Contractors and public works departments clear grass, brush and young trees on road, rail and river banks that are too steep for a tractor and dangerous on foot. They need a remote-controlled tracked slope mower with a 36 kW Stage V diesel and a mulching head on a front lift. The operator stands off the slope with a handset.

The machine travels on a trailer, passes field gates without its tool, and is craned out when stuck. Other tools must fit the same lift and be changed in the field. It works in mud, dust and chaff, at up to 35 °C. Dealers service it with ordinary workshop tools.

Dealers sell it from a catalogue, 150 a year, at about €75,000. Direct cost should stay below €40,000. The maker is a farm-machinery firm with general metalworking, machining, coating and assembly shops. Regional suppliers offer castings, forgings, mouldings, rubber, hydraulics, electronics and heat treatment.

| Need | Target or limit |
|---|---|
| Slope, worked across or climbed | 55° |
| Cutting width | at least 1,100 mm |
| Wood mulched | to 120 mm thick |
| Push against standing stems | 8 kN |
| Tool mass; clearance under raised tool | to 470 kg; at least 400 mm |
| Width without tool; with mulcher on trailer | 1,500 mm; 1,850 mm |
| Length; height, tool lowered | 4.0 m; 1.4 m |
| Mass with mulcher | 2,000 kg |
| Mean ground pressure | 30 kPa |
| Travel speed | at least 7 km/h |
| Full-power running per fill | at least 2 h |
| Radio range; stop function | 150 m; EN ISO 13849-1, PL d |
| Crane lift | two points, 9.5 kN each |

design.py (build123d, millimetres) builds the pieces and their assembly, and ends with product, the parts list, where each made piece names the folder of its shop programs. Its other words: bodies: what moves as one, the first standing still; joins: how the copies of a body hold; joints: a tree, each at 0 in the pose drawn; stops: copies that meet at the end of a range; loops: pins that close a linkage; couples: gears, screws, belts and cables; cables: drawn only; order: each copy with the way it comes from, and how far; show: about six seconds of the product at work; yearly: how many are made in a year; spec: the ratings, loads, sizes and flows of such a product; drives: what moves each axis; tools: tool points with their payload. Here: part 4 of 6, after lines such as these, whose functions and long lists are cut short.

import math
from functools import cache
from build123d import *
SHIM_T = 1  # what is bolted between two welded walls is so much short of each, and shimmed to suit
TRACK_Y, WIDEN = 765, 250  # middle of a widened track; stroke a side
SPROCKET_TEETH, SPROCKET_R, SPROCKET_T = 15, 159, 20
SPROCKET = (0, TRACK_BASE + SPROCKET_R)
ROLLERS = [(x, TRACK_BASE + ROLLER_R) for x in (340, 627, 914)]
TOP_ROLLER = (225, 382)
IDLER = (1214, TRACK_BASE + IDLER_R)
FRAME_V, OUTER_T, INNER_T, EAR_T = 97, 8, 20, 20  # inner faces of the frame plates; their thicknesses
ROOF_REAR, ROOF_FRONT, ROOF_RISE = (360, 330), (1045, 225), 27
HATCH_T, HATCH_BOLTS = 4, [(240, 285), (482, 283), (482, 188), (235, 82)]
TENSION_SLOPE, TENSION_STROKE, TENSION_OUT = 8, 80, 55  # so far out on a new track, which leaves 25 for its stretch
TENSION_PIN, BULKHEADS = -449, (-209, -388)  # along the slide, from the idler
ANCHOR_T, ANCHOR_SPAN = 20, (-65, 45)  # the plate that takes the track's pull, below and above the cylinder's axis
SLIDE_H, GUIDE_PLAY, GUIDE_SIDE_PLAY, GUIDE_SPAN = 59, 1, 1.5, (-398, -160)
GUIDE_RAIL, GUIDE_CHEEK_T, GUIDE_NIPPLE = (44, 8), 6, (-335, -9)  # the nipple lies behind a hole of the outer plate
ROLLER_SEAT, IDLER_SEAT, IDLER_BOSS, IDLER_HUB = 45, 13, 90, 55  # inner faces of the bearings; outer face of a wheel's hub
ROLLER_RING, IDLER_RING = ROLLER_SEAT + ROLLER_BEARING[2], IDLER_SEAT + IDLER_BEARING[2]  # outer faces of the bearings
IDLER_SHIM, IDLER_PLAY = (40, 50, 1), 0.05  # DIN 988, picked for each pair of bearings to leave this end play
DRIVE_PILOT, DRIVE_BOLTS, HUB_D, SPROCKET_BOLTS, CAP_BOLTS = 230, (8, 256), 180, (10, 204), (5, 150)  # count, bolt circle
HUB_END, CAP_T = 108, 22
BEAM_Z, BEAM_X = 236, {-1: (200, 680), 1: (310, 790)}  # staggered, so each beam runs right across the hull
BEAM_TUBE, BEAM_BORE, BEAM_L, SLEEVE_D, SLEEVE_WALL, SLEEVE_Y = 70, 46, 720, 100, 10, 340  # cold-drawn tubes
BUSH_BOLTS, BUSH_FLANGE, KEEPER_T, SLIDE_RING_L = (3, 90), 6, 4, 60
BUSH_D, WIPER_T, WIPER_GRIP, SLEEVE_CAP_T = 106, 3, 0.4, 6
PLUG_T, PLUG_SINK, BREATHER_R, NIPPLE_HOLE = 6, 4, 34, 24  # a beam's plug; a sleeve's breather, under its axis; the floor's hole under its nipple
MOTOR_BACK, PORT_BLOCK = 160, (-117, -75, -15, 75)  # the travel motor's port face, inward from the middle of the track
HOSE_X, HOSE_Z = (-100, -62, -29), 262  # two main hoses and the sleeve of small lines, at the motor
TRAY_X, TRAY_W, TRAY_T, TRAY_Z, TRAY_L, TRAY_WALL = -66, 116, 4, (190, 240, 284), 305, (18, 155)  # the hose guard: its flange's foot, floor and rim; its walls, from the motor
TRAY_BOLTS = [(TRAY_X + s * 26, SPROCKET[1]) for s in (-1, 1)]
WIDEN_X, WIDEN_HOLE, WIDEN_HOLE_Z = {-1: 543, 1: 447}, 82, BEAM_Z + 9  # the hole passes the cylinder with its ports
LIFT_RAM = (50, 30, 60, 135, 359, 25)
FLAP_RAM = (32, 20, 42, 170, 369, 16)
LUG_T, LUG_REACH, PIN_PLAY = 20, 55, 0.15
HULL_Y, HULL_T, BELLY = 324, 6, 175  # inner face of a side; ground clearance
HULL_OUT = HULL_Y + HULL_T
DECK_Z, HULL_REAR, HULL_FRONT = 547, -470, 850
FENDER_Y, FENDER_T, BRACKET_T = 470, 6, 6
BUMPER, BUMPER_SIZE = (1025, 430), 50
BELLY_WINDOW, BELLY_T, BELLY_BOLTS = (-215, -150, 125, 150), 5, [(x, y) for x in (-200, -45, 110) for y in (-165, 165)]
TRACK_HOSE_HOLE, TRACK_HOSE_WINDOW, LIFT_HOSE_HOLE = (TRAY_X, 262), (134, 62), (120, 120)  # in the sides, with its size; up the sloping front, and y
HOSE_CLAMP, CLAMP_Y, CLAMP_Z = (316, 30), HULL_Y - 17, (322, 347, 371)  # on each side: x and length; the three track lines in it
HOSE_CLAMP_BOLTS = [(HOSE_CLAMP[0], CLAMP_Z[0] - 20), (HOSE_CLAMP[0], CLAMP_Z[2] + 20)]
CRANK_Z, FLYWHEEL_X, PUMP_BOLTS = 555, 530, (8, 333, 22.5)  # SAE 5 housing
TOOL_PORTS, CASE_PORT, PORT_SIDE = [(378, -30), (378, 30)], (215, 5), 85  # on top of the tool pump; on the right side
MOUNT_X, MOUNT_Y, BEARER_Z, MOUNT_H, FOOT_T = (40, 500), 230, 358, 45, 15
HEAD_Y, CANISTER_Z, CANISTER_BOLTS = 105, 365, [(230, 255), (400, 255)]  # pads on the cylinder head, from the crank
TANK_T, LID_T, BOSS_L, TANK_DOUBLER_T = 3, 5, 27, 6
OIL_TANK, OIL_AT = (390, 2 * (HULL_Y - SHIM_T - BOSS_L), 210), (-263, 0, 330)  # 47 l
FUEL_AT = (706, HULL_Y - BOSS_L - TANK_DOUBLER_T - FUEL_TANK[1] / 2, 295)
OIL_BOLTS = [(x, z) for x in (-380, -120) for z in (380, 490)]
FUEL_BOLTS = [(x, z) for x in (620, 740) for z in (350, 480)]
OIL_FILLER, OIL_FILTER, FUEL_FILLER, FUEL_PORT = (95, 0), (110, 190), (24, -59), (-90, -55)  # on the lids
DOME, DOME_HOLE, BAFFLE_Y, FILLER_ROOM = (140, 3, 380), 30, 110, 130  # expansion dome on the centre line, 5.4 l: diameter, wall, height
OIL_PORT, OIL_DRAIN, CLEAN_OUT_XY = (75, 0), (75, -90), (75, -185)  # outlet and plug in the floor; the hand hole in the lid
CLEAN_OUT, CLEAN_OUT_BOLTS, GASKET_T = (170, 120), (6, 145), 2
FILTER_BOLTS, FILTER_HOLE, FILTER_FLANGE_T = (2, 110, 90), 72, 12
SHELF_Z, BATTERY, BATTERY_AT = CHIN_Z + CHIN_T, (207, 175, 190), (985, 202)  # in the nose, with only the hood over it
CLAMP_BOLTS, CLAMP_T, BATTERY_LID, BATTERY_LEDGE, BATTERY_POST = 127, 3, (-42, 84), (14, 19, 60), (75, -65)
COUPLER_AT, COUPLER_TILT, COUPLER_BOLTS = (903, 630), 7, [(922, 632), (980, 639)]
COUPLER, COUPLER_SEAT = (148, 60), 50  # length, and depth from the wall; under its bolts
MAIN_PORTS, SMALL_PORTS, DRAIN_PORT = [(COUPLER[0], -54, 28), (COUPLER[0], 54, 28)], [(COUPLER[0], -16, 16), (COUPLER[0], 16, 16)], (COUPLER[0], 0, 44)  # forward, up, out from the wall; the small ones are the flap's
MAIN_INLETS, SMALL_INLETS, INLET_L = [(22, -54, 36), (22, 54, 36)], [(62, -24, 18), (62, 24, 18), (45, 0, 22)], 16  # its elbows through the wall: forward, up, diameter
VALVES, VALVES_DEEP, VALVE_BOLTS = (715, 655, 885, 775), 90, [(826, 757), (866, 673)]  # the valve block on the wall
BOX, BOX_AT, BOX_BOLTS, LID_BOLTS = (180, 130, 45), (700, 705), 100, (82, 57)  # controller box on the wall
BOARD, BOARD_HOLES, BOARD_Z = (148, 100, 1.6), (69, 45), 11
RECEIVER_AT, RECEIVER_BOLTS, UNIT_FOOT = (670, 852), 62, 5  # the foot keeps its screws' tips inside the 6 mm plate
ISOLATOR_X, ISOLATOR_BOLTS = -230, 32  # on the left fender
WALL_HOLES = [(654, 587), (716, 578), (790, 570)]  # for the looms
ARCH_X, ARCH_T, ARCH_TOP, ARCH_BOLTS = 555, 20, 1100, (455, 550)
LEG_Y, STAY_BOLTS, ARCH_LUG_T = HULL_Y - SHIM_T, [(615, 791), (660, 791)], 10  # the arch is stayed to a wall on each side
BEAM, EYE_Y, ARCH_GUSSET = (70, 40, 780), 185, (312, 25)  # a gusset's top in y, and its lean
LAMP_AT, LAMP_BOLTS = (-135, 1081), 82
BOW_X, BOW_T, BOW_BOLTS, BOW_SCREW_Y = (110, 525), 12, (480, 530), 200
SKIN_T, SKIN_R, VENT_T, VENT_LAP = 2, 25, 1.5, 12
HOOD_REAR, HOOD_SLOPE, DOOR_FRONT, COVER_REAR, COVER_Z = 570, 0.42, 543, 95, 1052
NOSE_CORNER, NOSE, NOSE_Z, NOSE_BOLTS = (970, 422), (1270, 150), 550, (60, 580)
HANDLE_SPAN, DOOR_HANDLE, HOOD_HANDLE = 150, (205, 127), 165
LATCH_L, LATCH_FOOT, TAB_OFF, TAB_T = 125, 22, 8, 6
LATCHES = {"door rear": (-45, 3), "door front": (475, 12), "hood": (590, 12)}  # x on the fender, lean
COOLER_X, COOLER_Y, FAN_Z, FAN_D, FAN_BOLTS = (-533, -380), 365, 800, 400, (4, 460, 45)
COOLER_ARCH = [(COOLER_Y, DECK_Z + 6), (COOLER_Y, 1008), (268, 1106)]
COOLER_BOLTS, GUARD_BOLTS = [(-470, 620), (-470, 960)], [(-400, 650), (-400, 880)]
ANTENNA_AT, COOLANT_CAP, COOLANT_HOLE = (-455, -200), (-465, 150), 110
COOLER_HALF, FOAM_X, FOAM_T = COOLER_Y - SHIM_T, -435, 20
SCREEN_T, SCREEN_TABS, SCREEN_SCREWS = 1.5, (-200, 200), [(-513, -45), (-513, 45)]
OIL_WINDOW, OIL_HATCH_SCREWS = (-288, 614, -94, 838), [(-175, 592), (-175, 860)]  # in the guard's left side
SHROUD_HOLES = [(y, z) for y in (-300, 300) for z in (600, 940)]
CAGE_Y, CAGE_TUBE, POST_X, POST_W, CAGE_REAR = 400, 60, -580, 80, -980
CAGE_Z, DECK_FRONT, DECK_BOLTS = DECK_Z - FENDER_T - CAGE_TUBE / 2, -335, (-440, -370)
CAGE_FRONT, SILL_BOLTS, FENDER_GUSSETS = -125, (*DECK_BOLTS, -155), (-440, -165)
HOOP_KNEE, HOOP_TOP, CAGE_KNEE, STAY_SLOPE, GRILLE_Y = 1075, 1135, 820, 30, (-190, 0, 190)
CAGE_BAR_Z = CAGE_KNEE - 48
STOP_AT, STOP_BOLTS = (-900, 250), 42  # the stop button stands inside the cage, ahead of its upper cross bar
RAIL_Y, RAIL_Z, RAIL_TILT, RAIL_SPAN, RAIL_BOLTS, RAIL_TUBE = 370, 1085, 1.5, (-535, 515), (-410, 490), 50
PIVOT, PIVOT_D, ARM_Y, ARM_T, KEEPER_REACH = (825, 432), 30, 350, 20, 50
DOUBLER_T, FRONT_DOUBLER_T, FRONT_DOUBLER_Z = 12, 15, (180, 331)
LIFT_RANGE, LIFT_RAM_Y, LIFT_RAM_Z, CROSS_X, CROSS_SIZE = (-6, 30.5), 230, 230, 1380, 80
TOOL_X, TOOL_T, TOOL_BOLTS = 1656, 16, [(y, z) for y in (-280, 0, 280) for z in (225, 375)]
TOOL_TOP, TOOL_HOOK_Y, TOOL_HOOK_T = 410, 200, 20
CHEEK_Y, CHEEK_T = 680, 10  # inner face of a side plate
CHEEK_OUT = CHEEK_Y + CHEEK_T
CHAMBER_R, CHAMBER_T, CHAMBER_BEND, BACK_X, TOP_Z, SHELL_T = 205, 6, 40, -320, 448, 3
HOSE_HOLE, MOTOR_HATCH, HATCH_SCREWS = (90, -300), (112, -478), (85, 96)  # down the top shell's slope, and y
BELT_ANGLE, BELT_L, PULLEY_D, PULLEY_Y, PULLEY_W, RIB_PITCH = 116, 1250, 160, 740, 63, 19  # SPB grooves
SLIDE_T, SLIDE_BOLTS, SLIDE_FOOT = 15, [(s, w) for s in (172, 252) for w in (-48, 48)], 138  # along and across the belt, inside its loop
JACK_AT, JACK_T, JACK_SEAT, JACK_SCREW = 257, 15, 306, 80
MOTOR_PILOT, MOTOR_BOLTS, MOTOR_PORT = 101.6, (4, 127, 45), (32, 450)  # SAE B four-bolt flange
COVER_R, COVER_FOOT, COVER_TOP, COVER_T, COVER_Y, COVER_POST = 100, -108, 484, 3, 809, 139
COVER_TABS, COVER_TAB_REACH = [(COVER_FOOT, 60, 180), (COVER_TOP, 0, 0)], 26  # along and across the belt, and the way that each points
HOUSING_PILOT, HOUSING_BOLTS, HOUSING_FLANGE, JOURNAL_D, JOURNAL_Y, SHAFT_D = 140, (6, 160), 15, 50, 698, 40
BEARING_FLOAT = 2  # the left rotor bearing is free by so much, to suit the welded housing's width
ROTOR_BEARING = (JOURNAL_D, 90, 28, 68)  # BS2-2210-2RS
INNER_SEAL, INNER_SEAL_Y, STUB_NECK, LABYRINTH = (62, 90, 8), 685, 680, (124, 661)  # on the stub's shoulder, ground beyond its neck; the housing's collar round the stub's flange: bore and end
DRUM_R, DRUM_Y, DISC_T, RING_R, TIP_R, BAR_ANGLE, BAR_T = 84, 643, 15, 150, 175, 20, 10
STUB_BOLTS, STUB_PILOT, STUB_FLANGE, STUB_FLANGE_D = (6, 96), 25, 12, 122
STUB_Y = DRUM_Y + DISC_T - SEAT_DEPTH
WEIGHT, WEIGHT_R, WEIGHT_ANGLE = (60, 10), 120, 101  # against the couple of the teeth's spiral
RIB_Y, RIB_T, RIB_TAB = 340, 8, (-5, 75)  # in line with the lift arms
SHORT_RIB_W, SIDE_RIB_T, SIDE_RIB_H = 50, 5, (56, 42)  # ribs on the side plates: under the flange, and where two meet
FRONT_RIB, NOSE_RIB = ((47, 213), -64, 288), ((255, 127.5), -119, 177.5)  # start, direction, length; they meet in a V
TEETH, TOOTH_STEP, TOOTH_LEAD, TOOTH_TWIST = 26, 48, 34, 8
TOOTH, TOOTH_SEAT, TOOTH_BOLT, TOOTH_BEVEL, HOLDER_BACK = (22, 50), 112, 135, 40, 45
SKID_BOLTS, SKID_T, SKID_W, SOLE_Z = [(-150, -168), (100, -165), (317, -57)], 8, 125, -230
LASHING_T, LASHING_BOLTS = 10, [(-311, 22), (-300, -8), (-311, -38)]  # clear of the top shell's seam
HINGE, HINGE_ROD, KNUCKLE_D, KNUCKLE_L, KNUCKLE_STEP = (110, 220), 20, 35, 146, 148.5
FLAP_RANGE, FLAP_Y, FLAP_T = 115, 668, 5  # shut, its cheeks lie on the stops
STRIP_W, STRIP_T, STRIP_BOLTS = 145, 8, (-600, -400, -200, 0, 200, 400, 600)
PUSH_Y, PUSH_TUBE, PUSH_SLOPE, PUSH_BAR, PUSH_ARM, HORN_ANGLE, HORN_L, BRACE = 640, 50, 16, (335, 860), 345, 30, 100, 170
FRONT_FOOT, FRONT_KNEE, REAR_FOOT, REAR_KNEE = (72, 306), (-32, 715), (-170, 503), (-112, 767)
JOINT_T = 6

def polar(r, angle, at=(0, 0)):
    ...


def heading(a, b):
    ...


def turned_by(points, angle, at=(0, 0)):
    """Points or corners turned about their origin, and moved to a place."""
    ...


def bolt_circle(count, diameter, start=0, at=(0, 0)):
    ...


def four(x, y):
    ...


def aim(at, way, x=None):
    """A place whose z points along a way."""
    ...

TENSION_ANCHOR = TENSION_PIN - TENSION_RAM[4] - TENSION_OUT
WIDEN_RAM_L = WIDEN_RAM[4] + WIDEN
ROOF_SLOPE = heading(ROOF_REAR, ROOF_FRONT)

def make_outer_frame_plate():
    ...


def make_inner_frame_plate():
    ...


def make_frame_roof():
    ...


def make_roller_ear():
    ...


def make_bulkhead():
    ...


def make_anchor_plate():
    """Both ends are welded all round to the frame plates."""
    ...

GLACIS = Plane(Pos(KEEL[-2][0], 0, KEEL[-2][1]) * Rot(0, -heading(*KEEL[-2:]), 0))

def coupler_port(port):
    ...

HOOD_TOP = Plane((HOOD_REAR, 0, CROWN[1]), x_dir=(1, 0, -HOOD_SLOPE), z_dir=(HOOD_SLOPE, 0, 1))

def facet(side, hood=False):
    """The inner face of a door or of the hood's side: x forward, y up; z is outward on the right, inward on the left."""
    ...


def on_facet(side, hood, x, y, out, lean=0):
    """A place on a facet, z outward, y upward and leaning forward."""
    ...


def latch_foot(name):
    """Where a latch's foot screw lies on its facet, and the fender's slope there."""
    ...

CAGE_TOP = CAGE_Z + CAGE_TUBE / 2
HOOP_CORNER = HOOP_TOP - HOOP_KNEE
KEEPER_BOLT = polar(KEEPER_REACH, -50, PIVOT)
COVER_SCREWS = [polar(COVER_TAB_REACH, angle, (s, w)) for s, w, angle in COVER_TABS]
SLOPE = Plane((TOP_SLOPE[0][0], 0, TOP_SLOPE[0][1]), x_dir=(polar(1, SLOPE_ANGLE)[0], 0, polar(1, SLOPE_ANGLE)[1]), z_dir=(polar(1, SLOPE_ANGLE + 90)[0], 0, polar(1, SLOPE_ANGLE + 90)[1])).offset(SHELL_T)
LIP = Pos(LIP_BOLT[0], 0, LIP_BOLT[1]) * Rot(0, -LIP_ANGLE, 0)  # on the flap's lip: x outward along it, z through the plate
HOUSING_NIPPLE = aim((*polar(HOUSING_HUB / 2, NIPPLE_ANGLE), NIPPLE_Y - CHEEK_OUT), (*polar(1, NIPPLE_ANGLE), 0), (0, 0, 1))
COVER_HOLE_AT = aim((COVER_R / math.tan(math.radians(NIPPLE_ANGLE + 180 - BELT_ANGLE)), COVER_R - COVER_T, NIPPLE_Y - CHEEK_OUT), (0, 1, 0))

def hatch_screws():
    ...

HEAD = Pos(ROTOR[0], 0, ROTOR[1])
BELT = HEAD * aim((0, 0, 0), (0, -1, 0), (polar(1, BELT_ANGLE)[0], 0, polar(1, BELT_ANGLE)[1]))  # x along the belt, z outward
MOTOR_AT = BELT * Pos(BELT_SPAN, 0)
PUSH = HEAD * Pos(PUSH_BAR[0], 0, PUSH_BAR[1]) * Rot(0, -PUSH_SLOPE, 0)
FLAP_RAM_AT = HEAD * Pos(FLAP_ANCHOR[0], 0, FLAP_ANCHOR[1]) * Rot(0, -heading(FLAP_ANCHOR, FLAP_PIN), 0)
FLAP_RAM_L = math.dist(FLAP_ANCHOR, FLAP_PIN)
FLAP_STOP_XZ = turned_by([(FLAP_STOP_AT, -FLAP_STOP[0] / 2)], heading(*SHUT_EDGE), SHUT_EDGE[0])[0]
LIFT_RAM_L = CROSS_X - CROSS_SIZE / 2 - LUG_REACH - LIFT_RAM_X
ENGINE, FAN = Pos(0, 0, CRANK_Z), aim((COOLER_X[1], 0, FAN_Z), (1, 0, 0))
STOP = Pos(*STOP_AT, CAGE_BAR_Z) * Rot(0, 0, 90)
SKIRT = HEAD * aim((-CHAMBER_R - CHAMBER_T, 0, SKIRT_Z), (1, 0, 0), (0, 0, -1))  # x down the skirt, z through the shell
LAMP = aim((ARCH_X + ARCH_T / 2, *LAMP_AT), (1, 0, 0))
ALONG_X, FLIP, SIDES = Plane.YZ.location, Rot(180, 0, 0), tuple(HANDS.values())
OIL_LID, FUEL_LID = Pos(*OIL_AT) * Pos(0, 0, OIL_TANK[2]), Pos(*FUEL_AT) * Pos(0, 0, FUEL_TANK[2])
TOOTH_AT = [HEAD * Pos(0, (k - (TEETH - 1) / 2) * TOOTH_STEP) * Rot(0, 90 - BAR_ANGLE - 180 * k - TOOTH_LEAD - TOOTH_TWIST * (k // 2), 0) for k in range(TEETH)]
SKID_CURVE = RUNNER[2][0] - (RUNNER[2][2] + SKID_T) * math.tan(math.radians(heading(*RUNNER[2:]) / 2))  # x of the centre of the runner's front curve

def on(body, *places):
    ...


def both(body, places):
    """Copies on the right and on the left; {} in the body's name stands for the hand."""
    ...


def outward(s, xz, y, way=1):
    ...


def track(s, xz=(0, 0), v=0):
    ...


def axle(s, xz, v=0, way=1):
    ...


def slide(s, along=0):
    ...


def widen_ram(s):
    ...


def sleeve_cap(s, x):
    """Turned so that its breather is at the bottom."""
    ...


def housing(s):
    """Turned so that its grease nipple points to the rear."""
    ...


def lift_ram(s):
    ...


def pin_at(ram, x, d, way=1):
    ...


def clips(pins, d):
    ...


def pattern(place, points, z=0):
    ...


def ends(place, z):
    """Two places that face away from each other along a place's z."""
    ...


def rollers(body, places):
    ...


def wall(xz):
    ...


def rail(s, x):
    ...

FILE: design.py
def latch_at(s, name, out=SKIN_T):
    return on_facet(s, name == "hood", *latch_foot(name)[0], out, LATCHES[name][1])


def leg(s, foot, knee):
    return HEAD * Pos(foot[0], s * PUSH_Y, foot[1]) * Rot(0, 90 - heading(foot, knee), 0) * Pos(0, 0, -25)


def horn(s):
    forward, out = polar(1, 90 - HORN_ANGLE)
    return PUSH * aim((0, s * (PUSH_Y + PUSH_TUBE / 2), 0), (forward, s * out, 0), (out, -s * forward, 0))


def on_cheek(s, xz, angle):
    return HEAD * outward(s, xz, CHEEK_OUT) * Rot(0, 0, -s * angle)


def on_runner(s, x, angle=0):
    return HEAD * Pos(x, s * (CHEEK_OUT + SKID_T)) * Rot(0, -angle, 0) * Pos(0, 0, SOLE_Z + SKID_T + 0.2) * Rot(0, 0, 90 - 90 * s)


def knuckles(steps):
    return [HEAD * outward(1, HINGE, k * KNUCKLE_STEP) for k in steps]


HANDLES = [on_facet(s, False, *DOOR_HANDLE, SKIN_T) for s in SIDES] + [HOOD_TOP.location * Pos(HOOD_HANDLE, 0, SKIN_T)]
SMALL_PINS = [*both("{} frame", lambda s: pin_at(slide(s), TENSION_ANCHOR, 16, s)), *both("{} idler slide", lambda s: pin_at(slide(s), TENSION_PIN, 16, s)),
              *both("hull", lambda s: pin_at(widen_ram(s), 0, 16)), *both("{} frame", lambda s: pin_at(widen_ram(s), WIDEN_RAM_L, 16)),
              ("lift", pin_at(FLAP_RAM_AT, 0, 16)), ("flap", pin_at(FLAP_RAM_AT, FLAP_RAM_L, 16))]
LIFT_PINS = both("hull", lambda s: pin_at(lift_ram(s), 0, 25, -s)) + both("lift", lambda s: pin_at(lift_ram(s), LIFT_RAM_L, 25, -s))
ISOLATOR = Pos(ISOLATOR_X, (HULL_OUT + FENDER_Y) / 2, DECK_Z)
PUSH_BOLTS = [FRONT_FOOT, REAR_FOOT, REAR_KNEE]
BATTERY_FOOT = Pos(*BATTERY_AT, SHELF_Z + BRACKET_T)
ROTOR_BEARING_Y = {-1: JOURNAL_Y, 1: JOURNAL_Y - BEARING_FLOAT}
CLEAN_OUT_AT, DOME_AT = OIL_LID * Pos(*CLEAN_OUT_XY, LID_T), OIL_LID * Pos(*OIL_FILLER, LID_T)
STRIPS = [("flap", HEAD * LIP, FLAP_T), ("lift", SKIRT, CHAMBER_T)]  # rubber strips, and the plates that they are bolted to
ARCH_SCREWS = [*((ARCH_X, z) for z in ARCH_BOLTS), *STAY_BOLTS]
BOW_SCREWS = [(x, z) for x in BOW_X for z in BOW_BOLTS]
GUIDE_V_OUT = (LUG_T + GUIDE_SIDE_PLAY) / 2 + GUIDE_CHEEK_T
EAR_GAP = {1: PUSH_TUBE / 2, -1: PUSH_TUBE / 2 + SHIM_T}  # from the middle of a leg to the outer and the inner ear
INNER_FACE = {FRONT_FOOT: EAR_GAP[-1], REAR_FOOT: EAR_GAP[-1], REAR_KNEE: PUSH_TUBE / 2}  # to the ear or joint plate that each bolt's shim lies on

AT = {
    # Track units
    "Inner frame plate": both("{} frame", lambda s: track(s, v=-FRAME_V - INNER_T / 2)),
    "Outer frame plate": both("{} frame", lambda s: track(s, v=FRAME_V + OUTER_T / 2)),
    "Frame roof": both("{} frame", lambda s: track(s, ROOF_REAR) * Rot(0, -ROOF_SLOPE, 0) * Pos(math.dist(ROOF_REAR, ROOF_FRONT) / 2, 0) * Rot(0, 0, 90 - 90 * s)),
    "Roller ear": both("{} frame", lambda s: [track(s, TOP_ROLLER, k * (FRAME_V - EAR_T / 2)) for k in SIDES]),
    "Bulkhead": both("{} frame", lambda s: [slide(s, along) for along in BULKHEADS]),
    "Anchor plate": both("{} frame", lambda s: slide(s, TENSION_ANCHOR - LUG_REACH - ANCHOR_T / 2)),
    "Idler guide": both("{} frame", lambda s: [slide(s) * Pos(0, 0, k * (SLIDE_H + GUIDE_PLAY + GUIDE_RAIL[1]) / 2) for k in SIDES]),
    "Guide cheek": both("{} frame", lambda s: [slide(s) * Pos(0, k * (GUIDE_V_OUT - GUIDE_CHEEK_T / 2)) for k in SIDES]),
    "Grease nipple": both("{} frame", lambda s: slide(s) * outward(s, GUIDE_NIPPLE, GUIDE_V_OUT)) + both("hull", lambda s: [Pos(x, 0, BEAM_Z - SLEEVE_D / 2) * FLIP for x in BEAM_X[s]])
                     + both("lift", lambda s: housing(s) * HOUSING_NIPPLE),
    "Small lug": [*both("{} frame", lambda s: slide(s, TENSION_ANCHOR - LUG_REACH)), *both("{} frame", lambda s: widen_ram(s) * Pos(WIDEN_RAM_L + LUG_REACH, 0) * Rot(0, 0, 180))],
    "Lashing loop": both("{} frame", lambda s: axle(s, (452, 115), FRAME_V + OUTER_T) * Rot(0, 0, -s * 57)),
    "Slide beam": both("{} frame", lambda s: [axle(s, (x, BEAM_Z), -FRAME_V, -1) for x in BEAM_X[s]]),
    "Beam plug": both("{} frame", lambda s: [axle(s, (x, BEAM_Z), -FRAME_V - PLUG_SINK, -1) for x in BEAM_X[s]]),
    "Slide ring": both("{} frame", lambda s: [axle(s, (x, BEAM_Z), SLIDE_RING_L / 2 - FRAME_V - BEAM_L, -1) for x in BEAM_X[s]]),
    "Spring pin": both("{} frame", lambda s: [track(s, (x, BEAM_Z), SLIDE_RING_L / 2 - FRAME_V - BEAM_L) * ALONG_X for x in BEAM_X[s]]),
    "Tensioner hatch": both("{} frame", lambda s: track(s, v=FRAME_V + OUTER_T + HATCH_T / 2)),
    "Hatch bolt": both("{} frame", lambda s: [axle(s, p, FRAME_V + OUTER_T + HATCH_T) for p in HATCH_BOLTS]),
    "Tension barrel": both("{} tension barrel", lambda s: slide(s, TENSION_ANCHOR)),
    "Tension rod": both("{} tension rod", lambda s: slide(s, TENSION_ANCHOR + TENSION_OUT)),
    "Idler slide": both("{} idler slide", slide),
    "Idler boss": both("{} idler slide", lambda s: axle(s, IDLER)),
    "Idler axle": both("{} idler", lambda s: axle(s, IDLER)),
    "Idler shim": both("{} idler", lambda s: ends(axle(s, IDLER), IDLER_SEAT - IDLER_SHIM[2])),
    "Idler wheel": both("{} idler", lambda s: ends(axle(s, IDLER), 0)),
    "Idler washer": both("{} idler", lambda s: ends(axle(s, IDLER), IDLER_HUB)),
    "Idler bolt": both("{} idler", lambda s: ends(axle(s, IDLER), IDLER_HUB + OUTER_T)),
    "Idler bearing inner ring": both("{} idler", lambda s: ends(axle(s, IDLER), IDLER_SEAT)),
    "Idler bearing outer ring": both("{} idler slide", lambda s: ends(axle(s, IDLER), IDLER_SEAT - IDLER_PLAY / 2)),
    "Idler seal": both("{} idler slide", lambda s: ends(axle(s, IDLER), IDLER_RING + 1)),
    "Track roller": rollers("{} roller {}", lambda at: [at]),
    "Roller shaft": both("{} frame", lambda s: [axle(s, xz) for xz in ROLLERS]),
    "Top roller shaft": both("{} frame", lambda s: axle(s, TOP_ROLLER)),
    "Bearing inner ring": rollers("{} frame", lambda at: ends(at, ROLLER_SEAT)),
    "Bearing outer ring": rollers("{} roller {}", lambda at: ends(at, ROLLER_SEAT)),
    "Roller seal": rollers("{} roller {}", lambda at: ends(at, ROLLER_RING + 1)),
    "Roller spacer": both("{} frame", lambda s: [p for xz in ROLLERS for p in ends(axle(s, xz), ROLLER_RING)]),
    "Top roller spacer": both("{} frame", lambda s: ends(axle(s, TOP_ROLLER), ROLLER_RING)),
    "Large shim": both("{} frame", lambda s: [p for xz in ROLLERS for p in ends(axle(s, xz), FRAME_V - SHIM_T)] + ends(axle(s, TOP_ROLLER), FRAME_V - EAR_T - SHIM_T))
                  + both("lift", lambda s: [HEAD * outward(s, xz, PUSH_Y - INNER_FACE[xz]) for xz in PUSH_BOLTS]),
    "Roller bolt": both("{} frame", lambda s: [p for xz in ROLLERS for p in (axle(s, xz, FRAME_V + OUTER_T), axle(s, xz, -FRAME_V - INNER_T, -1))] + ends(axle(s, TOP_ROLLER), FRAME_V)),
    "Travel motor": both("{} frame", lambda s: axle(s, SPROCKET)),
    "Travel hub": both("{} sprocket", lambda s: axle(s, SPROCKET)),
    "Travel motor screw": both("{} frame", lambda s: pattern(axle(s, SPROCKET, -FRAME_V - INNER_T - 14, -1), bolt_circle(*DRIVE_BOLTS))),
    "Track hose fitting": both("{} frame", lambda s: [axle(s, (x, HOSE_Z), -MOTOR_BACK, -1) for x in HOSE_X[:2]]),
    "Hose guard": both("{} frame", lambda s: track(s, (TRAY_X, 0), -MOTOR_BACK) * Rot(0, 0, 90 + 90 * s)),
    "Hose guard bolt": both("{} frame", lambda s: [axle(s, p, -MOTOR_BACK - TRAY_T, -1) for p in TRAY_BOLTS]),
    "Sprocket": both("{} sprocket", lambda s: track(s, SPROCKET)),
    "Sprocket screw": both("{} sprocket", lambda s: pattern(axle(s, SPROCKET), bolt_circle(*SPROCKET_BOLTS), SPROCKET_T / 2)),
    "Hub cap": both("{} sprocket", lambda s: axle(s, SPROCKET, HUB_END)),
    "Hub cap screw": both("{} sprocket", lambda s: pattern(axle(s, SPROCKET), bolt_circle(*CAP_BOLTS), HUB_END + CAP_T)),
    "Rubber track": both("{} frame", track),
    "Widening barrel": both("{} widening barrel", widen_ram),
    "Widening rod": both("{} widening rod", lambda s: widen_ram(s) * Pos(WIDEN, 0)),
    "Small pin": SMALL_PINS,
    "Small circlip": clips(SMALL_PINS, 16),
    # Hull
    "Hull floor": on("hull", Pos()),
    "Widening anchor": both("hull", lambda s: Pos(WIDEN_X[s], 0, BEAM_Z - LUG_REACH) * Rot(0, 0, 90 - 90 * s)),
    "Hull side": both("hull", lambda s: Pos(0, s * (HULL_Y + HULL_T / 2))),
    "Fender": both("hull", lambda s: Pos(0, s * (HULL_OUT + FENDER_Y) / 2)),
    "Sleeve": both("hull", lambda s: [outward(1, (x, BEAM_Z), 0) for x in BEAM_X[s]]),
    "Slide bush": both("hull", lambda s: [outward(s, (x, BEAM_Z), SLEEVE_Y) for x in BEAM_X[s]]),
    "Beam wiper": both("hull", lambda s: [outward(s, (x, BEAM_Z), SLEEVE_Y + BUSH_FLANGE) for x in BEAM_X[s]]),
    "Bush keeper": both("hull", lambda s: [outward(s, (x, BEAM_Z), SLEEVE_Y + BUSH_FLANGE + WIPER_T) for x in BEAM_X[s]]),
    "Sleeve cap": both("hull", lambda s: [sleeve_cap(s, x) for x in BEAM_X[-s]]),
    "Breather": both("hull", lambda s: [outward(s, (x, BEAM_Z - BREATHER_R), SLEEVE_Y + SLEEVE_CAP_T) for x in BEAM_X[-s]]),
    "Sleeve cap screw": both("hull", lambda s: [p for x in BEAM_X[-s] for p in pattern(outward(s, (x, BEAM_Z), SLEEVE_Y), bolt_circle(*BUSH_BOLTS), SLEEVE_CAP_T)]),
    "Bush screw": both("hull", lambda s: [p for x in BEAM_X[s] for p in pattern(outward(s, (x, BEAM_Z), SLEEVE_Y), bolt_circle(*BUSH_BOLTS), BUSH_FLANGE + WIPER_T + KEEPER_T)]),
    "Bumper": on("hull", outward(1, BUMPER, -HULL_Y)),
    "Nose bracket": on("hull", Pos()),
    "Chin plate": on("hull", Pos()),
    "Arch stay": on("hull", Pos(0, HULL_Y + HULL_T / 2)),
    "Fender gusset": both("hull", lambda s: [Pos(x, s * HULL_OUT, DECK_Z - FENDER_T) * Rot(0, 0, 90 - 90 * s) for x in FENDER_GUSSETS]),
    "Belly hatch": on("hull", Pos(0, 0, BELLY)),
    "Belly bolt": on("hull", *(Pos(*p, BELLY - BELLY_T) * FLIP for p in BELLY_BOLTS)),
    "Hull plug": both("hull", lambda s: outward(s, (WIDEN_X[-s], WIDEN_HOLE_Z), HULL_Y)),
    "Shim": both("hull", lambda s: [outward(s, p, LEG_Y) for p in (*OIL_BOLTS, *BOW_SCREWS, *ARCH_SCREWS)] + [outward(s, p, COOLER_HALF) for p in COOLER_BOLTS]),
    "Engine bearer": on("hull", *(Pos(x, 0, BEARER_Z) for x in MOUNT_X)),
    "Pivot doubler": both("hull", lambda s: Pos(0, s * (HULL_Y - DOUBLER_T / 2))),
    "Pivot boss": both("hull", lambda s: outward(s, PIVOT, HULL_Y)),
    "Pivot bush": both("hull", lambda s: outward(s, PIVOT, HULL_Y - 5)),
    "Equipment wall": on("hull", Pos(0, -HULL_Y - HULL_T / 2)),
    "Front doubler": on("hull", Pos(HULL_FRONT, 0)),
    "Lift anchor": both("hull", lambda s: lift_ram(s) * Pos(-LUG_REACH, 0)),
    "Loom grommet": on("hull", *(outward(-1, p, HULL_Y) for p in WALL_HOLES), *pattern(GLACIS.location, [(LIFT_HOSE_HOLE[0], s * LIFT_HOSE_HOLE[1]) for s in SIDES])),
    "Track hose grommet": both("hull", lambda s: outward(s, TRACK_HOSE_HOLE, HULL_Y)),
    "Hose clamp": both("hull", lambda s: Pos(HOSE_CLAMP[0], s * HULL_Y) * Rot(0, 0, 90 + 90 * s)),
    "Hose clamp bolt": both("hull", lambda s: [outward(s, p, HULL_OUT) for p in HOSE_CLAMP_BOLTS]),
    "Latch tab": both("hull", lambda s: [latch_at(s, name, TAB_OFF + TAB_T / 2) * Rot(0, 90 + 90 * s, 0) for name in ("door front", "hood")]),
    "Rear latch tab": both("hull", lambda s: latch_at(s, "door rear", TAB_OFF + TAB_T / 2) * Rot(0, 90 + 90 * s, 0)),
    # Engine bay
    "Oil tank shell": on("hull", Pos(*OIL_AT)),
    "Oil tank end": both("hull", lambda s: Pos(*OIL_AT) * Pos(0, s * (OIL_TANK[1] - TANK_T) / 2)),
    "Oil tank lid": on("hull", OIL_LID),
    "Oil tank baffle": on("hull", Pos(*OIL_AT) * Pos(0, BAFFLE_Y)),
    "Oil dome": on("hull", DOME_AT * Pos(0, 0, DOME[2] / 2)),
    "Dome lid": on("hull", DOME_AT * Pos(0, 0, DOME[2])),
    "Fuel tank floor": on("hull", Pos(*FUEL_AT)),
    "Fuel tank half": on("hull", Pos(*FUEL_AT), Pos(*FUEL_AT) * Rot(0, 0, 180)),
    "Fuel tank lid": on("hull", FUEL_LID),
    "Tank doubler": on("hull", Pos(0, HULL_Y - BOSS_L - TANK_DOUBLER_T / 2)),
    "Tank boss": both("hull", lambda s: [outward(s, p, LEG_Y) for p in OIL_BOLTS]) + on("hull", *(outward(1, p, HULL_Y) for p in FUEL_BOLTS)),
    "Tank bolt": both("hull", lambda s: [outward(s, p, HULL_OUT) for p in OIL_BOLTS]) + on("hull", *(outward(1, p, HULL_OUT) for p in FUEL_BOLTS)),
    "Filler neck": on("hull", DOME_AT * Pos(0, 0, DOME[2] + LID_T), FUEL_LID * Pos(*FUEL_FILLER, TANK_T)),
    "Suction port": on("hull", Pos(*OIL_AT) * Pos(*OIL_PORT)),
    "Drain plug": on("hull", Pos(*OIL_AT) * Pos(*OIL_DRAIN) * FLIP),
    "Clean-out flange": on("hull", CLEAN_OUT_AT),
    "Clean-out gasket": on("hull", CLEAN_OUT_AT * Pos(0, 0, FILTER_FLANGE_T)),
    "Clean-out cover": on("hull", CLEAN_OUT_AT * Pos(0, 0, FILTER_FLANGE_T + GASKET_T)),
    "Clean-out bolt": on("hull", *pattern(CLEAN_OUT_AT, bolt_circle(*CLEAN_OUT_BOLTS), FILTER_FLANGE_T + GASKET_T + LID_T)),
    "Fuel pick-up": on("hull", FUEL_LID * Pos(*FUEL_PORT, TANK_T)),
    "Filter flange": on("hull", OIL_LID * Pos(*OIL_FILTER, LID_T)),
    "Return filter": on("hull", OIL_LID * Pos(*OIL_FILTER, LID_T + FILTER_FLANGE_T)),
    "Filter bolt": on("hull", *pattern(OIL_LID, bolt_circle(*FILTER_BOLTS, OIL_FILTER), LID_T + FILTER_FLANGE_T + 12)),
    "Battery shelf": on("hull", Pos()),
    "Battery": on("hull", BATTERY_FOOT),
    "Battery clamp": both("hull", lambda s: BATTERY_FOOT * Rot(0, 0, 90 - 90 * s)),
    "Clamp bolt": both("hull", lambda s: BATTERY_FOOT * Pos(s * CLAMP_BOLTS, 0, CLAMP_T)),
    "Engine mount": both("hull", lambda s: [Pos(x, s * MOUNT_Y, BEARER_Z) for x in MOUNT_X]),
    "Mount bolt": both("hull", lambda s: [Pos(x, s * MOUNT_Y, BEARER_Z + MOUNT_H + FOOT_T) for x in MOUNT_X]),
    "Engine": on("hull", ENGINE),
    "Air cleaner": on("hull", ENGINE),
    "Exhaust filter": on("hull", ENGINE),
    "Canister bolt": both("hull", lambda s: [ENGINE * outward(s, p, HEAD_Y + 8) for p in CANISTER_BOLTS]),
    "Pump stack": on("hull", ENGINE * Pos(FLYWHEEL_X, 0)),
    "Pump bolt": on("hull", *pattern(ENGINE * ALONG_X, bolt_circle(*PUMP_BOLTS), FLYWHEEL_X + 12)),
    "Valve block": on("hull", Pos(0, -HULL_Y)),
    "Valve block bolt": on("hull", *map(wall, VALVE_BOLTS)),
    "Multi coupler": on("hull", Pos(0, -HULL_OUT)),
    "Main hose fitting": on("hull", *(Pos(0, -HULL_OUT) * coupler_port(p) for p in MAIN_PORTS)),
    "Small hose fitting": on("hull", *(Pos(0, -HULL_OUT) * coupler_port(p) for p in SMALL_PORTS)),
    "Drain hose fitting": on("hull", Pos(0, -HULL_OUT) * coupler_port(DRAIN_PORT)),
    "Main hose elbow": on("hull", *(ENGINE * Pos(FLYWHEEL_X + x, y, PORT_SIDE) for x, y in TOOL_PORTS), *(outward(1, p, INLET_L - HULL_OUT) for p in turned_by(MAIN_INLETS, COUPLER_TILT, COUPLER_AT))),
    "Coupler bolt": on("hull", *(wall(p) * Pos(0, 0, COUPLER_SEAT) for p in COUPLER_BOLTS)),
    "Coupler nut": on("hull", *(outward(-1, p, HULL_Y, -1) for p in COUPLER_BOLTS)),
    "Controller box": on("hull", wall(BOX_AT)),
    "Controller board": on("hull", wall(BOX_AT) * Pos(0, 0, BOARD_Z)),
    "Board screw": on("hull", *pattern(wall(BOX_AT), four(*BOARD_HOLES), BOARD_Z + BOARD[2])),
    "Controller lid": on("hull", wall(BOX_AT) * Pos(0, 0, BOX[2])),
    "Lid screw": on("hull", *pattern(wall(BOX_AT), four(*LID_BOLTS), BOX[2] + 4)),
    "Radio receiver": on("hull", wall(RECEIVER_AT)),
    "Battery isolator": on("hull", ISOLATOR),
    "Stop button": on("hull", STOP),
    "Work lamp": on("hull", LAMP),
    "Unit screw": on("hull", *(place * Pos(s * half, 0, UNIT_FOOT) for s in SIDES for place, half in ((wall(BOX_AT), BOX_BOLTS), (wall(RECEIVER_AT), RECEIVER_BOLTS), (ISOLATOR, ISOLATOR_BOLTS)))),
    "Stop button screw": both("hull", lambda s: STOP * Pos(s * STOP_BOLTS, 0, UNIT_FOOT)),
    "Lamp screw": both("hull", lambda s: LAMP * Pos(s * LAMP_BOLTS, 0, UNIT_FOOT)),
    # Cooler and cage
    "Cooler deck": on("hull", Pos(0, 0, DECK_Z)),
    "Cooler housing": on("hull", Pos()),
    "Fan shroud": on("hull", Pos()),
    "Cooler grommet": on("hull", *(aim((COOLER_X[1], *p), (-1, 0, 0)) for p in SHROUD_HOLES)),
    "Cooler": on("hull", Pos()),
    "Upper cooler seal": on("hull", Pos(FOAM_X, 0)),
    "Lower cooler seal": on("hull", Pos(FOAM_X, 0)),
    "Chaff screen": on("hull", Pos()),
    "Screen seat": both("hull", lambda s: Pos(0, 0, (COOLER_BOLTS[0][1] + COOLER_BOLTS[1][1]) / 2) * Rot(90 - 90 * s, 0, 0)),
    "Oil hatch": on("hull", Pos(0, COOLER_Y + 4 + 1.5 * SKIN_T)),
    "Service screw": on("hull", *(Pos(*p, COOLER_ARCH[-1][1] + 4 + SCREEN_T) for p in SCREEN_SCREWS), *(outward(1, p, COOLER_Y + 4 + 2 * SKIN_T) for p in OIL_HATCH_SCREWS)),
    "Cooler bolt": both("hull", lambda s: [outward(s, p, COOLER_Y + 4 + SCREEN_T) for p in COOLER_BOLTS]),
    "Fan motor": on("hull", FAN),
    "Fan": on("fan", FAN),
    "Fan bolt": on("hull", *pattern(FAN, bolt_circle(*FAN_BOLTS), 5)),
    "Fan guard": on("hull", Pos()),
    "Guard screw": both("hull", lambda s: [outward(s, p, COOLER_Y + 4 + SKIN_T) for p in GUARD_BOLTS]),
    "Antenna": on("hull", Pos(*ANTENNA_AT, COOLER_ARCH[-1][1] + 4)),
    "Antenna nut": on("hull", Pos(*ANTENNA_AT, COOLER_ARCH[-1][1]) * FLIP),
    "Cage sill": both("hull", lambda s: Pos(CAGE_REAR - CAGE_TUBE / 2, s * CAGE_Y, CAGE_Z) * ALONG_X),
    "Cage cross bar": on("hull", *(outward(1, xz, CAGE_TUBE / 2 - CAGE_Y) for xz in ((CAGE_REAR, CAGE_Z), (POST_X, CAGE_Z), (CAGE_REAR, CAGE_BAR_Z)))),
    "Hoop post": both("hull", lambda s: aim((POST_X, s * CAGE_Y, CAGE_TOP), (0, 0, 1), (0, -s, 0))),
    "Hoop corner": both("hull", lambda s: aim((POST_X, s * CAGE_Y, HOOP_KNEE), (0, -s, 1), (0, -s, -1))),
    "Hoop top": on("hull", aim((POST_X, HOOP_CORNER - CAGE_Y, HOOP_TOP), (0, 1, 0), (0, 0, -1))),
    "Cage post": both("hull", lambda s: Pos(CAGE_REAR, s * CAGE_Y, CAGE_TOP)),
    "Cage stay": both("hull", lambda s: Pos(CAGE_REAR, s * CAGE_Y, CAGE_KNEE) * Rot(0, 90 - STAY_SLOPE, 0)),
    "Grille bar": on("hull", *(Pos(POST_X, y, CAGE_TOP) for y in GRILLE_Y)),
    "Cage plate": on("hull", Pos(CAGE_REAR - 20, 0)),
    "Stop bracket": on("hull", Pos(*STOP_AT, CAGE_BAR_Z)),
    "Sill sleeve": both("hull", lambda s: [Pos(x, s * CAGE_Y, CAGE_Z) for x in SILL_BOLTS]),
    "Deck bolt": both("hull", lambda s: [Pos(x, s * CAGE_Y, DECK_Z + 6 * (x in DECK_BOLTS)) for x in SILL_BOLTS]),
    "Deck nut": both("hull", lambda s: [Pos(x, s * CAGE_Y, CAGE_Z - CAGE_TUBE / 2) * FLIP for x in SILL_BOLTS]),
    "Rear rail bracket": both("hull", lambda s: rail(s, RAIL_BOLTS[0]) * Rot(0, 0, 180)),
    "Front rail bracket": both("hull", lambda s: rail(s, RAIL_BOLTS[1])),
    "Top rail": both("hull", lambda s: rail(s, RAIL_SPAN[0]) * Pos(0, 0, RAIL_TUBE / 2) * ALONG_X),
    "Rail sleeve": both("hull", lambda s: [rail(s, x) * Pos(0, 0, RAIL_TUBE / 2) for x in RAIL_BOLTS]),
    "Clamping lever": both("hull", lambda s: [rail(s, x) * Pos(0, 0, RAIL_TUBE) * Rot(0, 0, turn) for x, turn in zip(RAIL_BOLTS, (0, 180))]),
    # Roll bar, hood and doors
    "Roll bar arch": on("hull", Pos(ARCH_X, 0)),
    "Roll bar beam": on("hull", Pos(ARCH_X, 0, ARCH_TOP)),
    "Lifting eye": both("hull", lambda s: Pos(ARCH_X, s * EYE_Y, ARCH_TOP + BEAM[1])),
    "Arch lug": both("hull", lambda s: Pos(0, s * (LEG_Y - ARCH_LUG_T / 2))),
    "Arch gusset": both("hull", lambda s: Pos(ARCH_X + ARCH_T / 2, s * ARCH_GUSSET[0], ARCH_TOP - 1.8) * Rot(s * ARCH_GUSSET[1], 0, 0)),
    "Arch bolt": both("hull", lambda s: [outward(s, p, HULL_OUT) for p in ARCH_SCREWS]),
    "Hood bow": on("hull", *(Pos(x, 0) for x in BOW_X)),
    "Bow bolt": both("hull", lambda s: [outward(s, p, HULL_OUT) for p in BOW_SCREWS]),
    "Hood shell": on("hull", Pos()),
    "Hood brow": on("hull", Pos()),
    "Hood nose": on("hull", Pos()),
    "Nose bolt": both("hull", lambda s: Pos(NOSE[0] + SKIN_T, s * NOSE_BOLTS[0], NOSE_BOLTS[1]) * ALONG_X),
    "Right door": on("hull", Pos()),
    "Left door": on("hull", Pos()),
    "Door hook": both("hull", lambda s: [Pos(x, 0) * Rot(0, 0, 90 - 90 * s) for x in BOW_X]),
    "Top cover": on("hull", Pos()),
    "Top cover screw": both("hull", lambda s: [Pos(x, s * BOW_SCREW_Y, COVER_Z + SKIN_T) for x in BOW_X]),
    "Rear door vent": both("hull", lambda s: facet(s).offset(s * VENT_T / 2).location),
    "Front door vent": both("hull", lambda s: facet(s).offset(s * VENT_T / 2).location),
    "Side vent": both("hull", lambda s: facet(s, True).offset(s * VENT_T / 2).location),
    "Upper vent": on("hull", HOOD_TOP.offset(-VENT_T / 2).location * FLIP),
    "Filler vent": on("hull", HOOD_TOP.offset(-VENT_T / 2).location),
    "Middle vent": on("hull", *ends(HOOD_TOP.offset(-VENT_T / 2).location, 0)),
    "Nose vent": on("hull", HOOD_TOP.offset(-VENT_T / 2).location),
    "Handle": on("hull", *HANDLES),
    "Handle bolt": on("hull", *(place * Pos(s * HANDLE_SPAN / 2, 0, -SKIN_T) * FLIP for place in HANDLES for s in SIDES)),
    "Latch": both("hull", lambda s: [latch_at(s, name) for name in LATCHES]),
    "Latch keeper": both("hull", lambda s: [latch_at(s, name) for name in LATCHES]),
    "Latch screw": both("hull", lambda s: [latch_at(s, name, TAB_OFF + TAB_T + 5) for name in LATCHES]),
    "Keeper screw": both("hull", lambda s: [latch_at(s, name) * Pos(0, LATCH_L, 12) for name in LATCHES]),

    "Clinch nut": both("hull", lambda s: [latch_at(s, name, 0) * Pos(0, LATCH_L) * FLIP for name in LATCHES]) + both("hull", lambda s: [outward(s, p, COOLER_Y, -1) for p in GUARD_BOLTS])
                  + on("lift", *(place * FLIP for place in pattern(HEAD * SLOPE.location, hatch_screws(), -SHELL_T)))
                  + on("hull", *(Pos(*p, COOLER_ARCH[-1][1]) * FLIP for p in SCREEN_SCREWS), *(outward(1, p, COOLER_Y + 4, -1) for p in OIL_HATCH_SCREWS)),
    # Lift
    "Lift arm": both("lift", lambda s: Pos(0, s * ARM_Y)),
    "Lift cross member": on("lift", outward(1, (CROSS_X, LIFT_RAM_Z), ARM_T / 2 - ARM_Y)),
    "Arm gusset": both("lift", lambda s: Pos(CROSS_X - CROSS_SIZE / 2, s * (ARM_Y - ARM_T / 2), LIFT_RAM_Z) * Rot(90 + 90 * s, 0, 0)),
    "Lift lug": both("lift", lambda s: lift_ram(s) * Pos(LIFT_RAM_L + LUG_REACH, 0) * Rot(0, 0, 180)),
    "Tool plate": on("lift", Pos(TOOL_X, 0)),
    "Pivot pin": both("lift", lambda s: outward(s, PIVOT, ARM_Y + ARM_T / 2)),
    "Pin keeper": both("lift", lambda s: Pos(PIVOT[0], s * (ARM_Y + ARM_T / 2 + 3), PIVOT[1]) * Rot(0, -heading(PIVOT, KEEPER_BOLT), 0)),
    "Pivot pin bolt": both("lift", lambda s: outward(s, PIVOT, ARM_Y + ARM_T / 2 + 6)),
    "Keeper bolt": both("lift", lambda s: outward(s, KEEPER_BOLT, ARM_Y + ARM_T / 2 + 6)),
    "Lift barrel": both("{} lift barrel", lift_ram),
    "Lift rod": both("{} lift rod", lambda s: lift_ram(s) * Pos(LIFT_RAM_L - LIFT_RAM[4], 0)),
    "Lift ram pin": LIFT_PINS,
    "Lift circlip": clips(LIFT_PINS, 25),
    "Tool bolt": on("lift", *(aim((TOOL_X - TOOL_T, *p), (-1, 0, 0)) for p in TOOL_BOLTS)),
    # Head
    "Rotor shell": on("lift", HEAD),
    "Top shell": on("lift", HEAD),
    "Box rib": both("lift", lambda s: HEAD * Pos(0, s * RIB_Y)),
    "Middle rib": on("lift", HEAD),
    "Head grommet": on("lift", HEAD * SLOPE.location * Pos(*HOSE_HOLE, -SHELL_T)),
    "Drive side plate": on("lift", HEAD * Pos(0, -CHEEK_Y - CHEEK_T / 2)),
    "Left side plate": on("lift", HEAD * Pos(0, CHEEK_Y + CHEEK_T / 2)),
    "Mount plate": on("lift", Pos(TOOL_X, 0)),
    "Tool hook": both("lift", lambda s: Pos(TOOL_X, s * TOOL_HOOK_Y, TOOL_TOP)),
    "Rear skirt": on("lift", SKIRT),
    "Counter blade": on("lift", HEAD * outward(1, (10 - CHAMBER_R, 0), 0), HEAD * outward(1, (0, CHAMBER_R - 10), 0)),
    "Anti-wrap ring": both("lift", lambda s: HEAD * Pos(0, s * (CHEEK_Y - 10))),
    "Right side flange": on("lift", HEAD * Pos(0, -CHEEK_OUT)),
    "Left side flange": on("lift", HEAD * Pos(0, CHEEK_OUT)),
    "Long rib": both("lift", lambda s: on_cheek(s, (-280, -70), 90)),
    "Front rib": both("lift", lambda s: on_cheek(s, *FRONT_RIB[:2])),
    "Nose rib": both("lift", lambda s: on_cheek(s, *NOSE_RIB[:2])),
    "Rear rib": both("lift", lambda s: on_cheek(s, (-338, 46), 90)),
    "Short rib": both("lift", lambda s: HEAD * Pos(0, s * (CHEEK_OUT + SHORT_RIB_W / 2))),
    "Flap stop": both("lift", lambda s: HEAD * outward(s, FLAP_STOP_XZ, CHEEK_Y, -1)),
    "Push bar ear": both("lift", lambda s: [HEAD * Pos(0, s * (PUSH_Y + k * (gap + JOINT_T / 2))) for k, gap in EAR_GAP.items()]),
    "Flap anchor": on("lift", HEAD),
    "Fixed knuckle": on("lift", *knuckles((-3, -1, 1, 3))),
    "Jack block": on("lift", BELT * Pos(JACK_AT, 0, CHEEK_OUT)),
    "Cover post": on("lift", BELT * Pos(COVER_POST, 0, COVER_Y)),
    "Motor hatch": on("lift", HEAD * SLOPE.location * Pos(*MOTOR_HATCH)),
    "Motor hatch screw": on("lift", *pattern(HEAD * SLOPE.location, hatch_screws(), SKIN_T)),
    "Lashing plate": both("lift", lambda s: HEAD * Pos(0, s * (CHEEK_OUT + LASHING_T / 2))),
    "Lashing bolt": both("lift", lambda s: [HEAD * outward(s, p, CHEEK_OUT + LASHING_T) for p in LASHING_BOLTS]),
    "Skid runner": on("lift", HEAD * Pos(0, -CHEEK_OUT - SKID_W / 2)),
    "Left skid runner": on("lift", HEAD * Pos(0, CHEEK_OUT + SKID_W / 2)),
    "Skid web": both("lift", lambda s: HEAD * Pos(0, s * (CHEEK_OUT + SKID_T / 2))),
    "Skid gusset": both("lift", lambda s: [on_runner(s, x) for x in (-175, 55)]),
    "Front skid gusset": both("lift", lambda s: on_runner(s, SKID_CURVE, 58)),
    "Skid bolt": both("lift", lambda s: [HEAD * outward(s, p, CHEEK_OUT + SKID_T) for p in SKID_BOLTS]),
    "Skid nut": both("lift", lambda s: [HEAD * outward(s, p, CHEEK_Y, -1) for p in SKID_BOLTS]),
    "Drum tube": on("rotor", HEAD * outward(1, (0, 0), 0)),
    "Drum disc": both("rotor", lambda s: HEAD * outward(s, (0, 0), DRUM_Y)),
    "Balance weight": both("rotor", lambda s: HEAD * outward(s, polar(s * WEIGHT_R, WEIGHT_ANGLE), DRUM_Y, -1)),
    "Drum bar": on("rotor", *(HEAD * Rot(0, -BAR_ANGLE - turn, 0) for turn in (0, 180))),
    "Limiter ring": on("rotor", *(HEAD * Pos(0, (k - (TEETH - 1) / 2 + (-1) ** k) * TOOTH_STEP) * Rot(0, -BAR_ANGLE - 180 * k, 0) for k in range(TEETH))),
    "Tooth holder": on("rotor", *TOOTH_AT),
    "Tooth": on("rotor", *(place * aim((TOOTH[0], 0, 0), (-1, 0, 0), (0, 0, 1)) for place in TOOTH_AT)),
    "Tooth screw": on("rotor", *(place * aim((-HOLDER_BACK, 0, TOOTH_BOLT), (-1, 0, 0)) for place in TOOTH_AT)),
    "Drive stub": on("rotor", HEAD * outward(-1, (0, 0), 0)),
    "Left stub": on("rotor", HEAD * outward(1, (0, 0), 0)),
    "Stub screw": both("rotor", lambda s: pattern(HEAD * outward(s, (0, 0), STUB_Y + STUB_FLANGE), bolt_circle(*STUB_BOLTS))),
    "Bearing housing": both("lift", housing),
    "Inner seal": both("lift", lambda s: HEAD * outward(s, (0, 0), INNER_SEAL_Y)),
    "Housing screw": both("lift", lambda s: pattern(HEAD * outward(s, (0, 0), CHEEK_OUT + HOUSING_FLANGE), bolt_circle(*HOUSING_BOLTS))),
    "Rotor bearing inner ring": both("rotor", lambda s: HEAD * outward(s, (0, 0), ROTOR_BEARING_Y[s])),
    "Rotor bearing outer ring": both("lift", lambda s: HEAD * outward(s, (0, 0), ROTOR_BEARING_Y[s])),
    "Bearing circlip": on("lift", HEAD * outward(-1, (0, 0), JOURNAL_Y - 3.05)),
    "Stub circlip": on("rotor", HEAD * outward(1, (0, 0), ROTOR_BEARING_Y[1] + ROTOR_BEARING[2] + 0.05)),
    "Shaft seal": on("lift", BELT * Pos(0, 0, JOURNAL_Y + ROTOR_BEARING[2] + 2)),
    "End cap seal": on("lift", HEAD * outward(1, (0, 0), JOURNAL_Y + ROTOR_BEARING[2] + 2)),
    "Seal sleeve": on("rotor", BELT * Pos(0, 0, JOURNAL_Y + ROTOR_BEARING[2])),
    "Key": [("rotor", HEAD * outward(-1, (0, 0), 0)), ("motor shaft", MOTOR_AT)],
    "Pulley": [("rotor", HEAD * outward(-1, (0, 0), 0)), ("motor shaft", MOTOR_AT)],
    "End washer": [(body, place * Pos(0, 0, PULLEY_Y + 43)) for body, place in (("rotor", BELT), ("motor shaft", MOTOR_AT))],
    "Pulley bolt": [(body, place * Pos(0, 0, PULLEY_Y + 51)) for body, place in (("rotor", BELT), ("motor shaft", MOTOR_AT))],
    "Belt": on("lift", BELT * Pos(0, 0, PULLEY_Y + PULLEY_W / 2)),
    "Motor slide": on("lift", BELT * Pos(0, 0, CHEEK_OUT + SLIDE_T / 2)),
    "Slide bolt": on("lift", *pattern(BELT, SLIDE_BOLTS, CHEEK_OUT + SLIDE_T)),
    "Rotor motor": on("lift", MOTOR_AT),
    "Motor shaft": on("motor shaft", MOTOR_AT),
    "Motor screw": on("lift", *(place * FLIP for place in pattern(MOTOR_AT, bolt_circle(*MOTOR_BOLTS), CHEEK_OUT - 16))),
    "Jack screw": on("lift", BELT * aim((JACK_SEAT - JACK_SCREW, 0, CHEEK_OUT + 14), (-1, 0, 0))),
    "Jam nut": on("lift", BELT * aim((JACK_AT - JACK_T / 2, 0, CHEEK_OUT + 14), (-1, 0, 0))),
    "Belt cover wall": on("lift", BELT * Pos(0, 0, CHEEK_OUT)),
    "Belt cover face": on("lift", BELT * Pos(0, 0, COVER_Y)),
    "Cover plug": on("lift", BELT * Pos(0, 0, CHEEK_OUT) * COVER_HOLE_AT),
    "Cover tab": on("lift", *(BELT * Pos(s, w, CHEEK_OUT) * Rot(0, 0, angle) for s, w, angle in COVER_TABS)),
    "Cover tab bolt": on("lift", *pattern(BELT, COVER_SCREWS, CHEEK_OUT + COVER_T)),
    "Belt cover bolt": on("lift", BELT * Pos(COVER_POST, 0, COVER_Y + COVER_T)),
    # Flap and push bar
    "Flap": on("flap", HEAD),
    "Knuckle": on("flap", *knuckles(range(-4, 5, 2))),
    "Flap cheek": both("flap", lambda s: HEAD * Pos(0, s * (FLAP_Y + FLAP_T / 2))),
    "Flap lug": on("flap", HEAD),
    "Flap strip": on("flap", HEAD * LIP),
    "Strip clamp": [(body, place * Pos(0, 0, -STRIP_T)) for body, place, _ in STRIPS],
    "Strip bolt": [(body, place * Pos(0, y, -STRIP_T - 3) * FLIP) for body, place, _ in STRIPS for y in STRIP_BOLTS],
    "Strip nut": [(body, place * Pos(0, y, t)) for body, place, t in STRIPS for y in STRIP_BOLTS],
    "Hinge rod": on("lift", HEAD * outward(1, HINGE, 0)),
    "Hinge bolt": both("lift", lambda s: HEAD * outward(s, HINGE, CHEEK_OUT + 0.5)),
    "Flap barrel": on("flap barrel", FLAP_RAM_AT),
    "Flap rod": on("flap rod", FLAP_RAM_AT * Pos(FLAP_RAM_L - FLAP_RAM[4], 0)),
    "Front leg": both("lift", lambda s: leg(s, FRONT_FOOT, FRONT_KNEE)),
    "Rear leg": both("lift", lambda s: leg(s, REAR_FOOT, REAR_KNEE) * Rot(0, 0, 90 + 90 * s)),
    "Joint plate": both("lift", lambda s: [HEAD * Pos(0, s * PUSH_Y + k * (PUSH_TUBE + JOINT_T) / 2) for k in SIDES]),
    "Push arm": both("lift", lambda s: PUSH * Pos(-PUSH_ARM, s * PUSH_Y) * ALONG_X),
    "Push bar": on("lift", PUSH * outward(1, (0, 0), -PUSH_Y - PUSH_TUBE / 2)),
    "Push horn": both("lift", horn),
    "Horn cap": both("lift", lambda s: horn(s) * Pos(0, 0, HORN_L)),
    "Push brace": both("lift", lambda s: PUSH * aim((-PUSH_TUBE / 2 - BRACE, s * (PUSH_Y - PUSH_TUBE / 2), 0), (1, -s, 0), (1, s, 0))),
    "Leg sleeve": both("lift", lambda s: [HEAD * outward(s, xz, PUSH_Y) for xz in PUSH_BOLTS[:2]]),
    "Knee sleeve": both("lift", lambda s: HEAD * outward(s, REAR_KNEE, PUSH_Y + SHIM_T / 2)),
    "Push bar bolt": both("lift", lambda s: [HEAD * outward(s, xz, PUSH_Y + PUSH_TUBE / 2 + JOINT_T) for xz in PUSH_BOLTS]),
    "Push bar nut": both("lift", lambda s: [HEAD * outward(s, xz, PUSH_Y - INNER_FACE[xz] - JOINT_T, -1) for xz in PUSH_BOLTS]),
}

BOLTS = {"Hatch bolt": (8, 12), "Idler bolt": (16, 35), "Roller bolt": (16, 40), "Tank bolt": (10, 20), "Filter bolt": (8, 20), "Clamp bolt": (6, 10), "Mount bolt": (12, 30),
         "Canister bolt": (10, 20), "Pump bolt": (10, 25), "Coupler bolt": (10, 70), "Cooler bolt": (8, 20), "Fan bolt": (6, 12), "Guard screw": (6, 10), "Deck bolt": (12, 90), "Arch bolt": (12, 25),
         "Bow bolt": (8, 16), "Nose bolt": (6, 10), "Top cover screw": (6, 10), "Handle bolt": (8, 12), "Pivot pin bolt": (12, 20), "Keeper bolt": (10, 20), "Tool bolt": (16, 35), "Motor hatch screw": (6, 10),
         "Lashing bolt": (10, 20), "Skid bolt": (12, 35), "Pulley bolt": (12, 25), "Slide bolt": (10, 25), "Jack screw": (12, JACK_SCREW), "Belt cover bolt": (12, 20), "Strip bolt": (8, 25), "Hinge bolt": (12, 20), "Push bar bolt": (16, 80),
         "Belly bolt": (8, 12), "Clean-out bolt": (8, 16), "Valve block bolt": (10, 25), "Service screw": (6, 10), "Cover tab bolt": (8, 12), "Hose guard bolt": (10, 20), "Hose clamp bolt": (8, 40)}
SCREWS = {"Travel motor screw": (12, 30), "Sprocket screw": (12, 35), "Hub cap screw": (12, 40), "Bush screw": (6, 25), "Sleeve cap screw": (6, 20), "Board screw": (3, 6), "Lid screw": (4, 10), "Unit screw": (6, 10), "Stop button screw": (6, 10),
          "Lamp screw": (6, 12), "Latch screw": (6, 12), "Keeper screw": (6, 20), "Tooth screw": (16, 65), "Stub screw": (12, 30), "Housing screw": (10, 25), "Motor screw": (12, 30)}
NUTS = {"Coupler nut": 10, "Deck nut": 12, "Skid nut": 12, "Strip nut": 8, "Push bar nut": 16}


def placed(name, piece):
    return [place * piece for _, place in AT[name]]


if __name__ == "__main__":
    assembly = Compound(children=[
        *placed("Inner frame plate", make_inner_frame_plate()),  # Inner frame plate
        *placed("Outer frame plate", make_outer_frame_plate()),  # Outer frame plate
        *placed("Frame roof", make_frame_roof()),  # Frame roof
        *placed("Roller ear", make_roller_ear()),  # Roller ear
        *placed("Bulkhead", make_bulkhead()),  # Bulkhead
        *placed("Anchor plate", make_anchor_plate()),  # Anchor plate
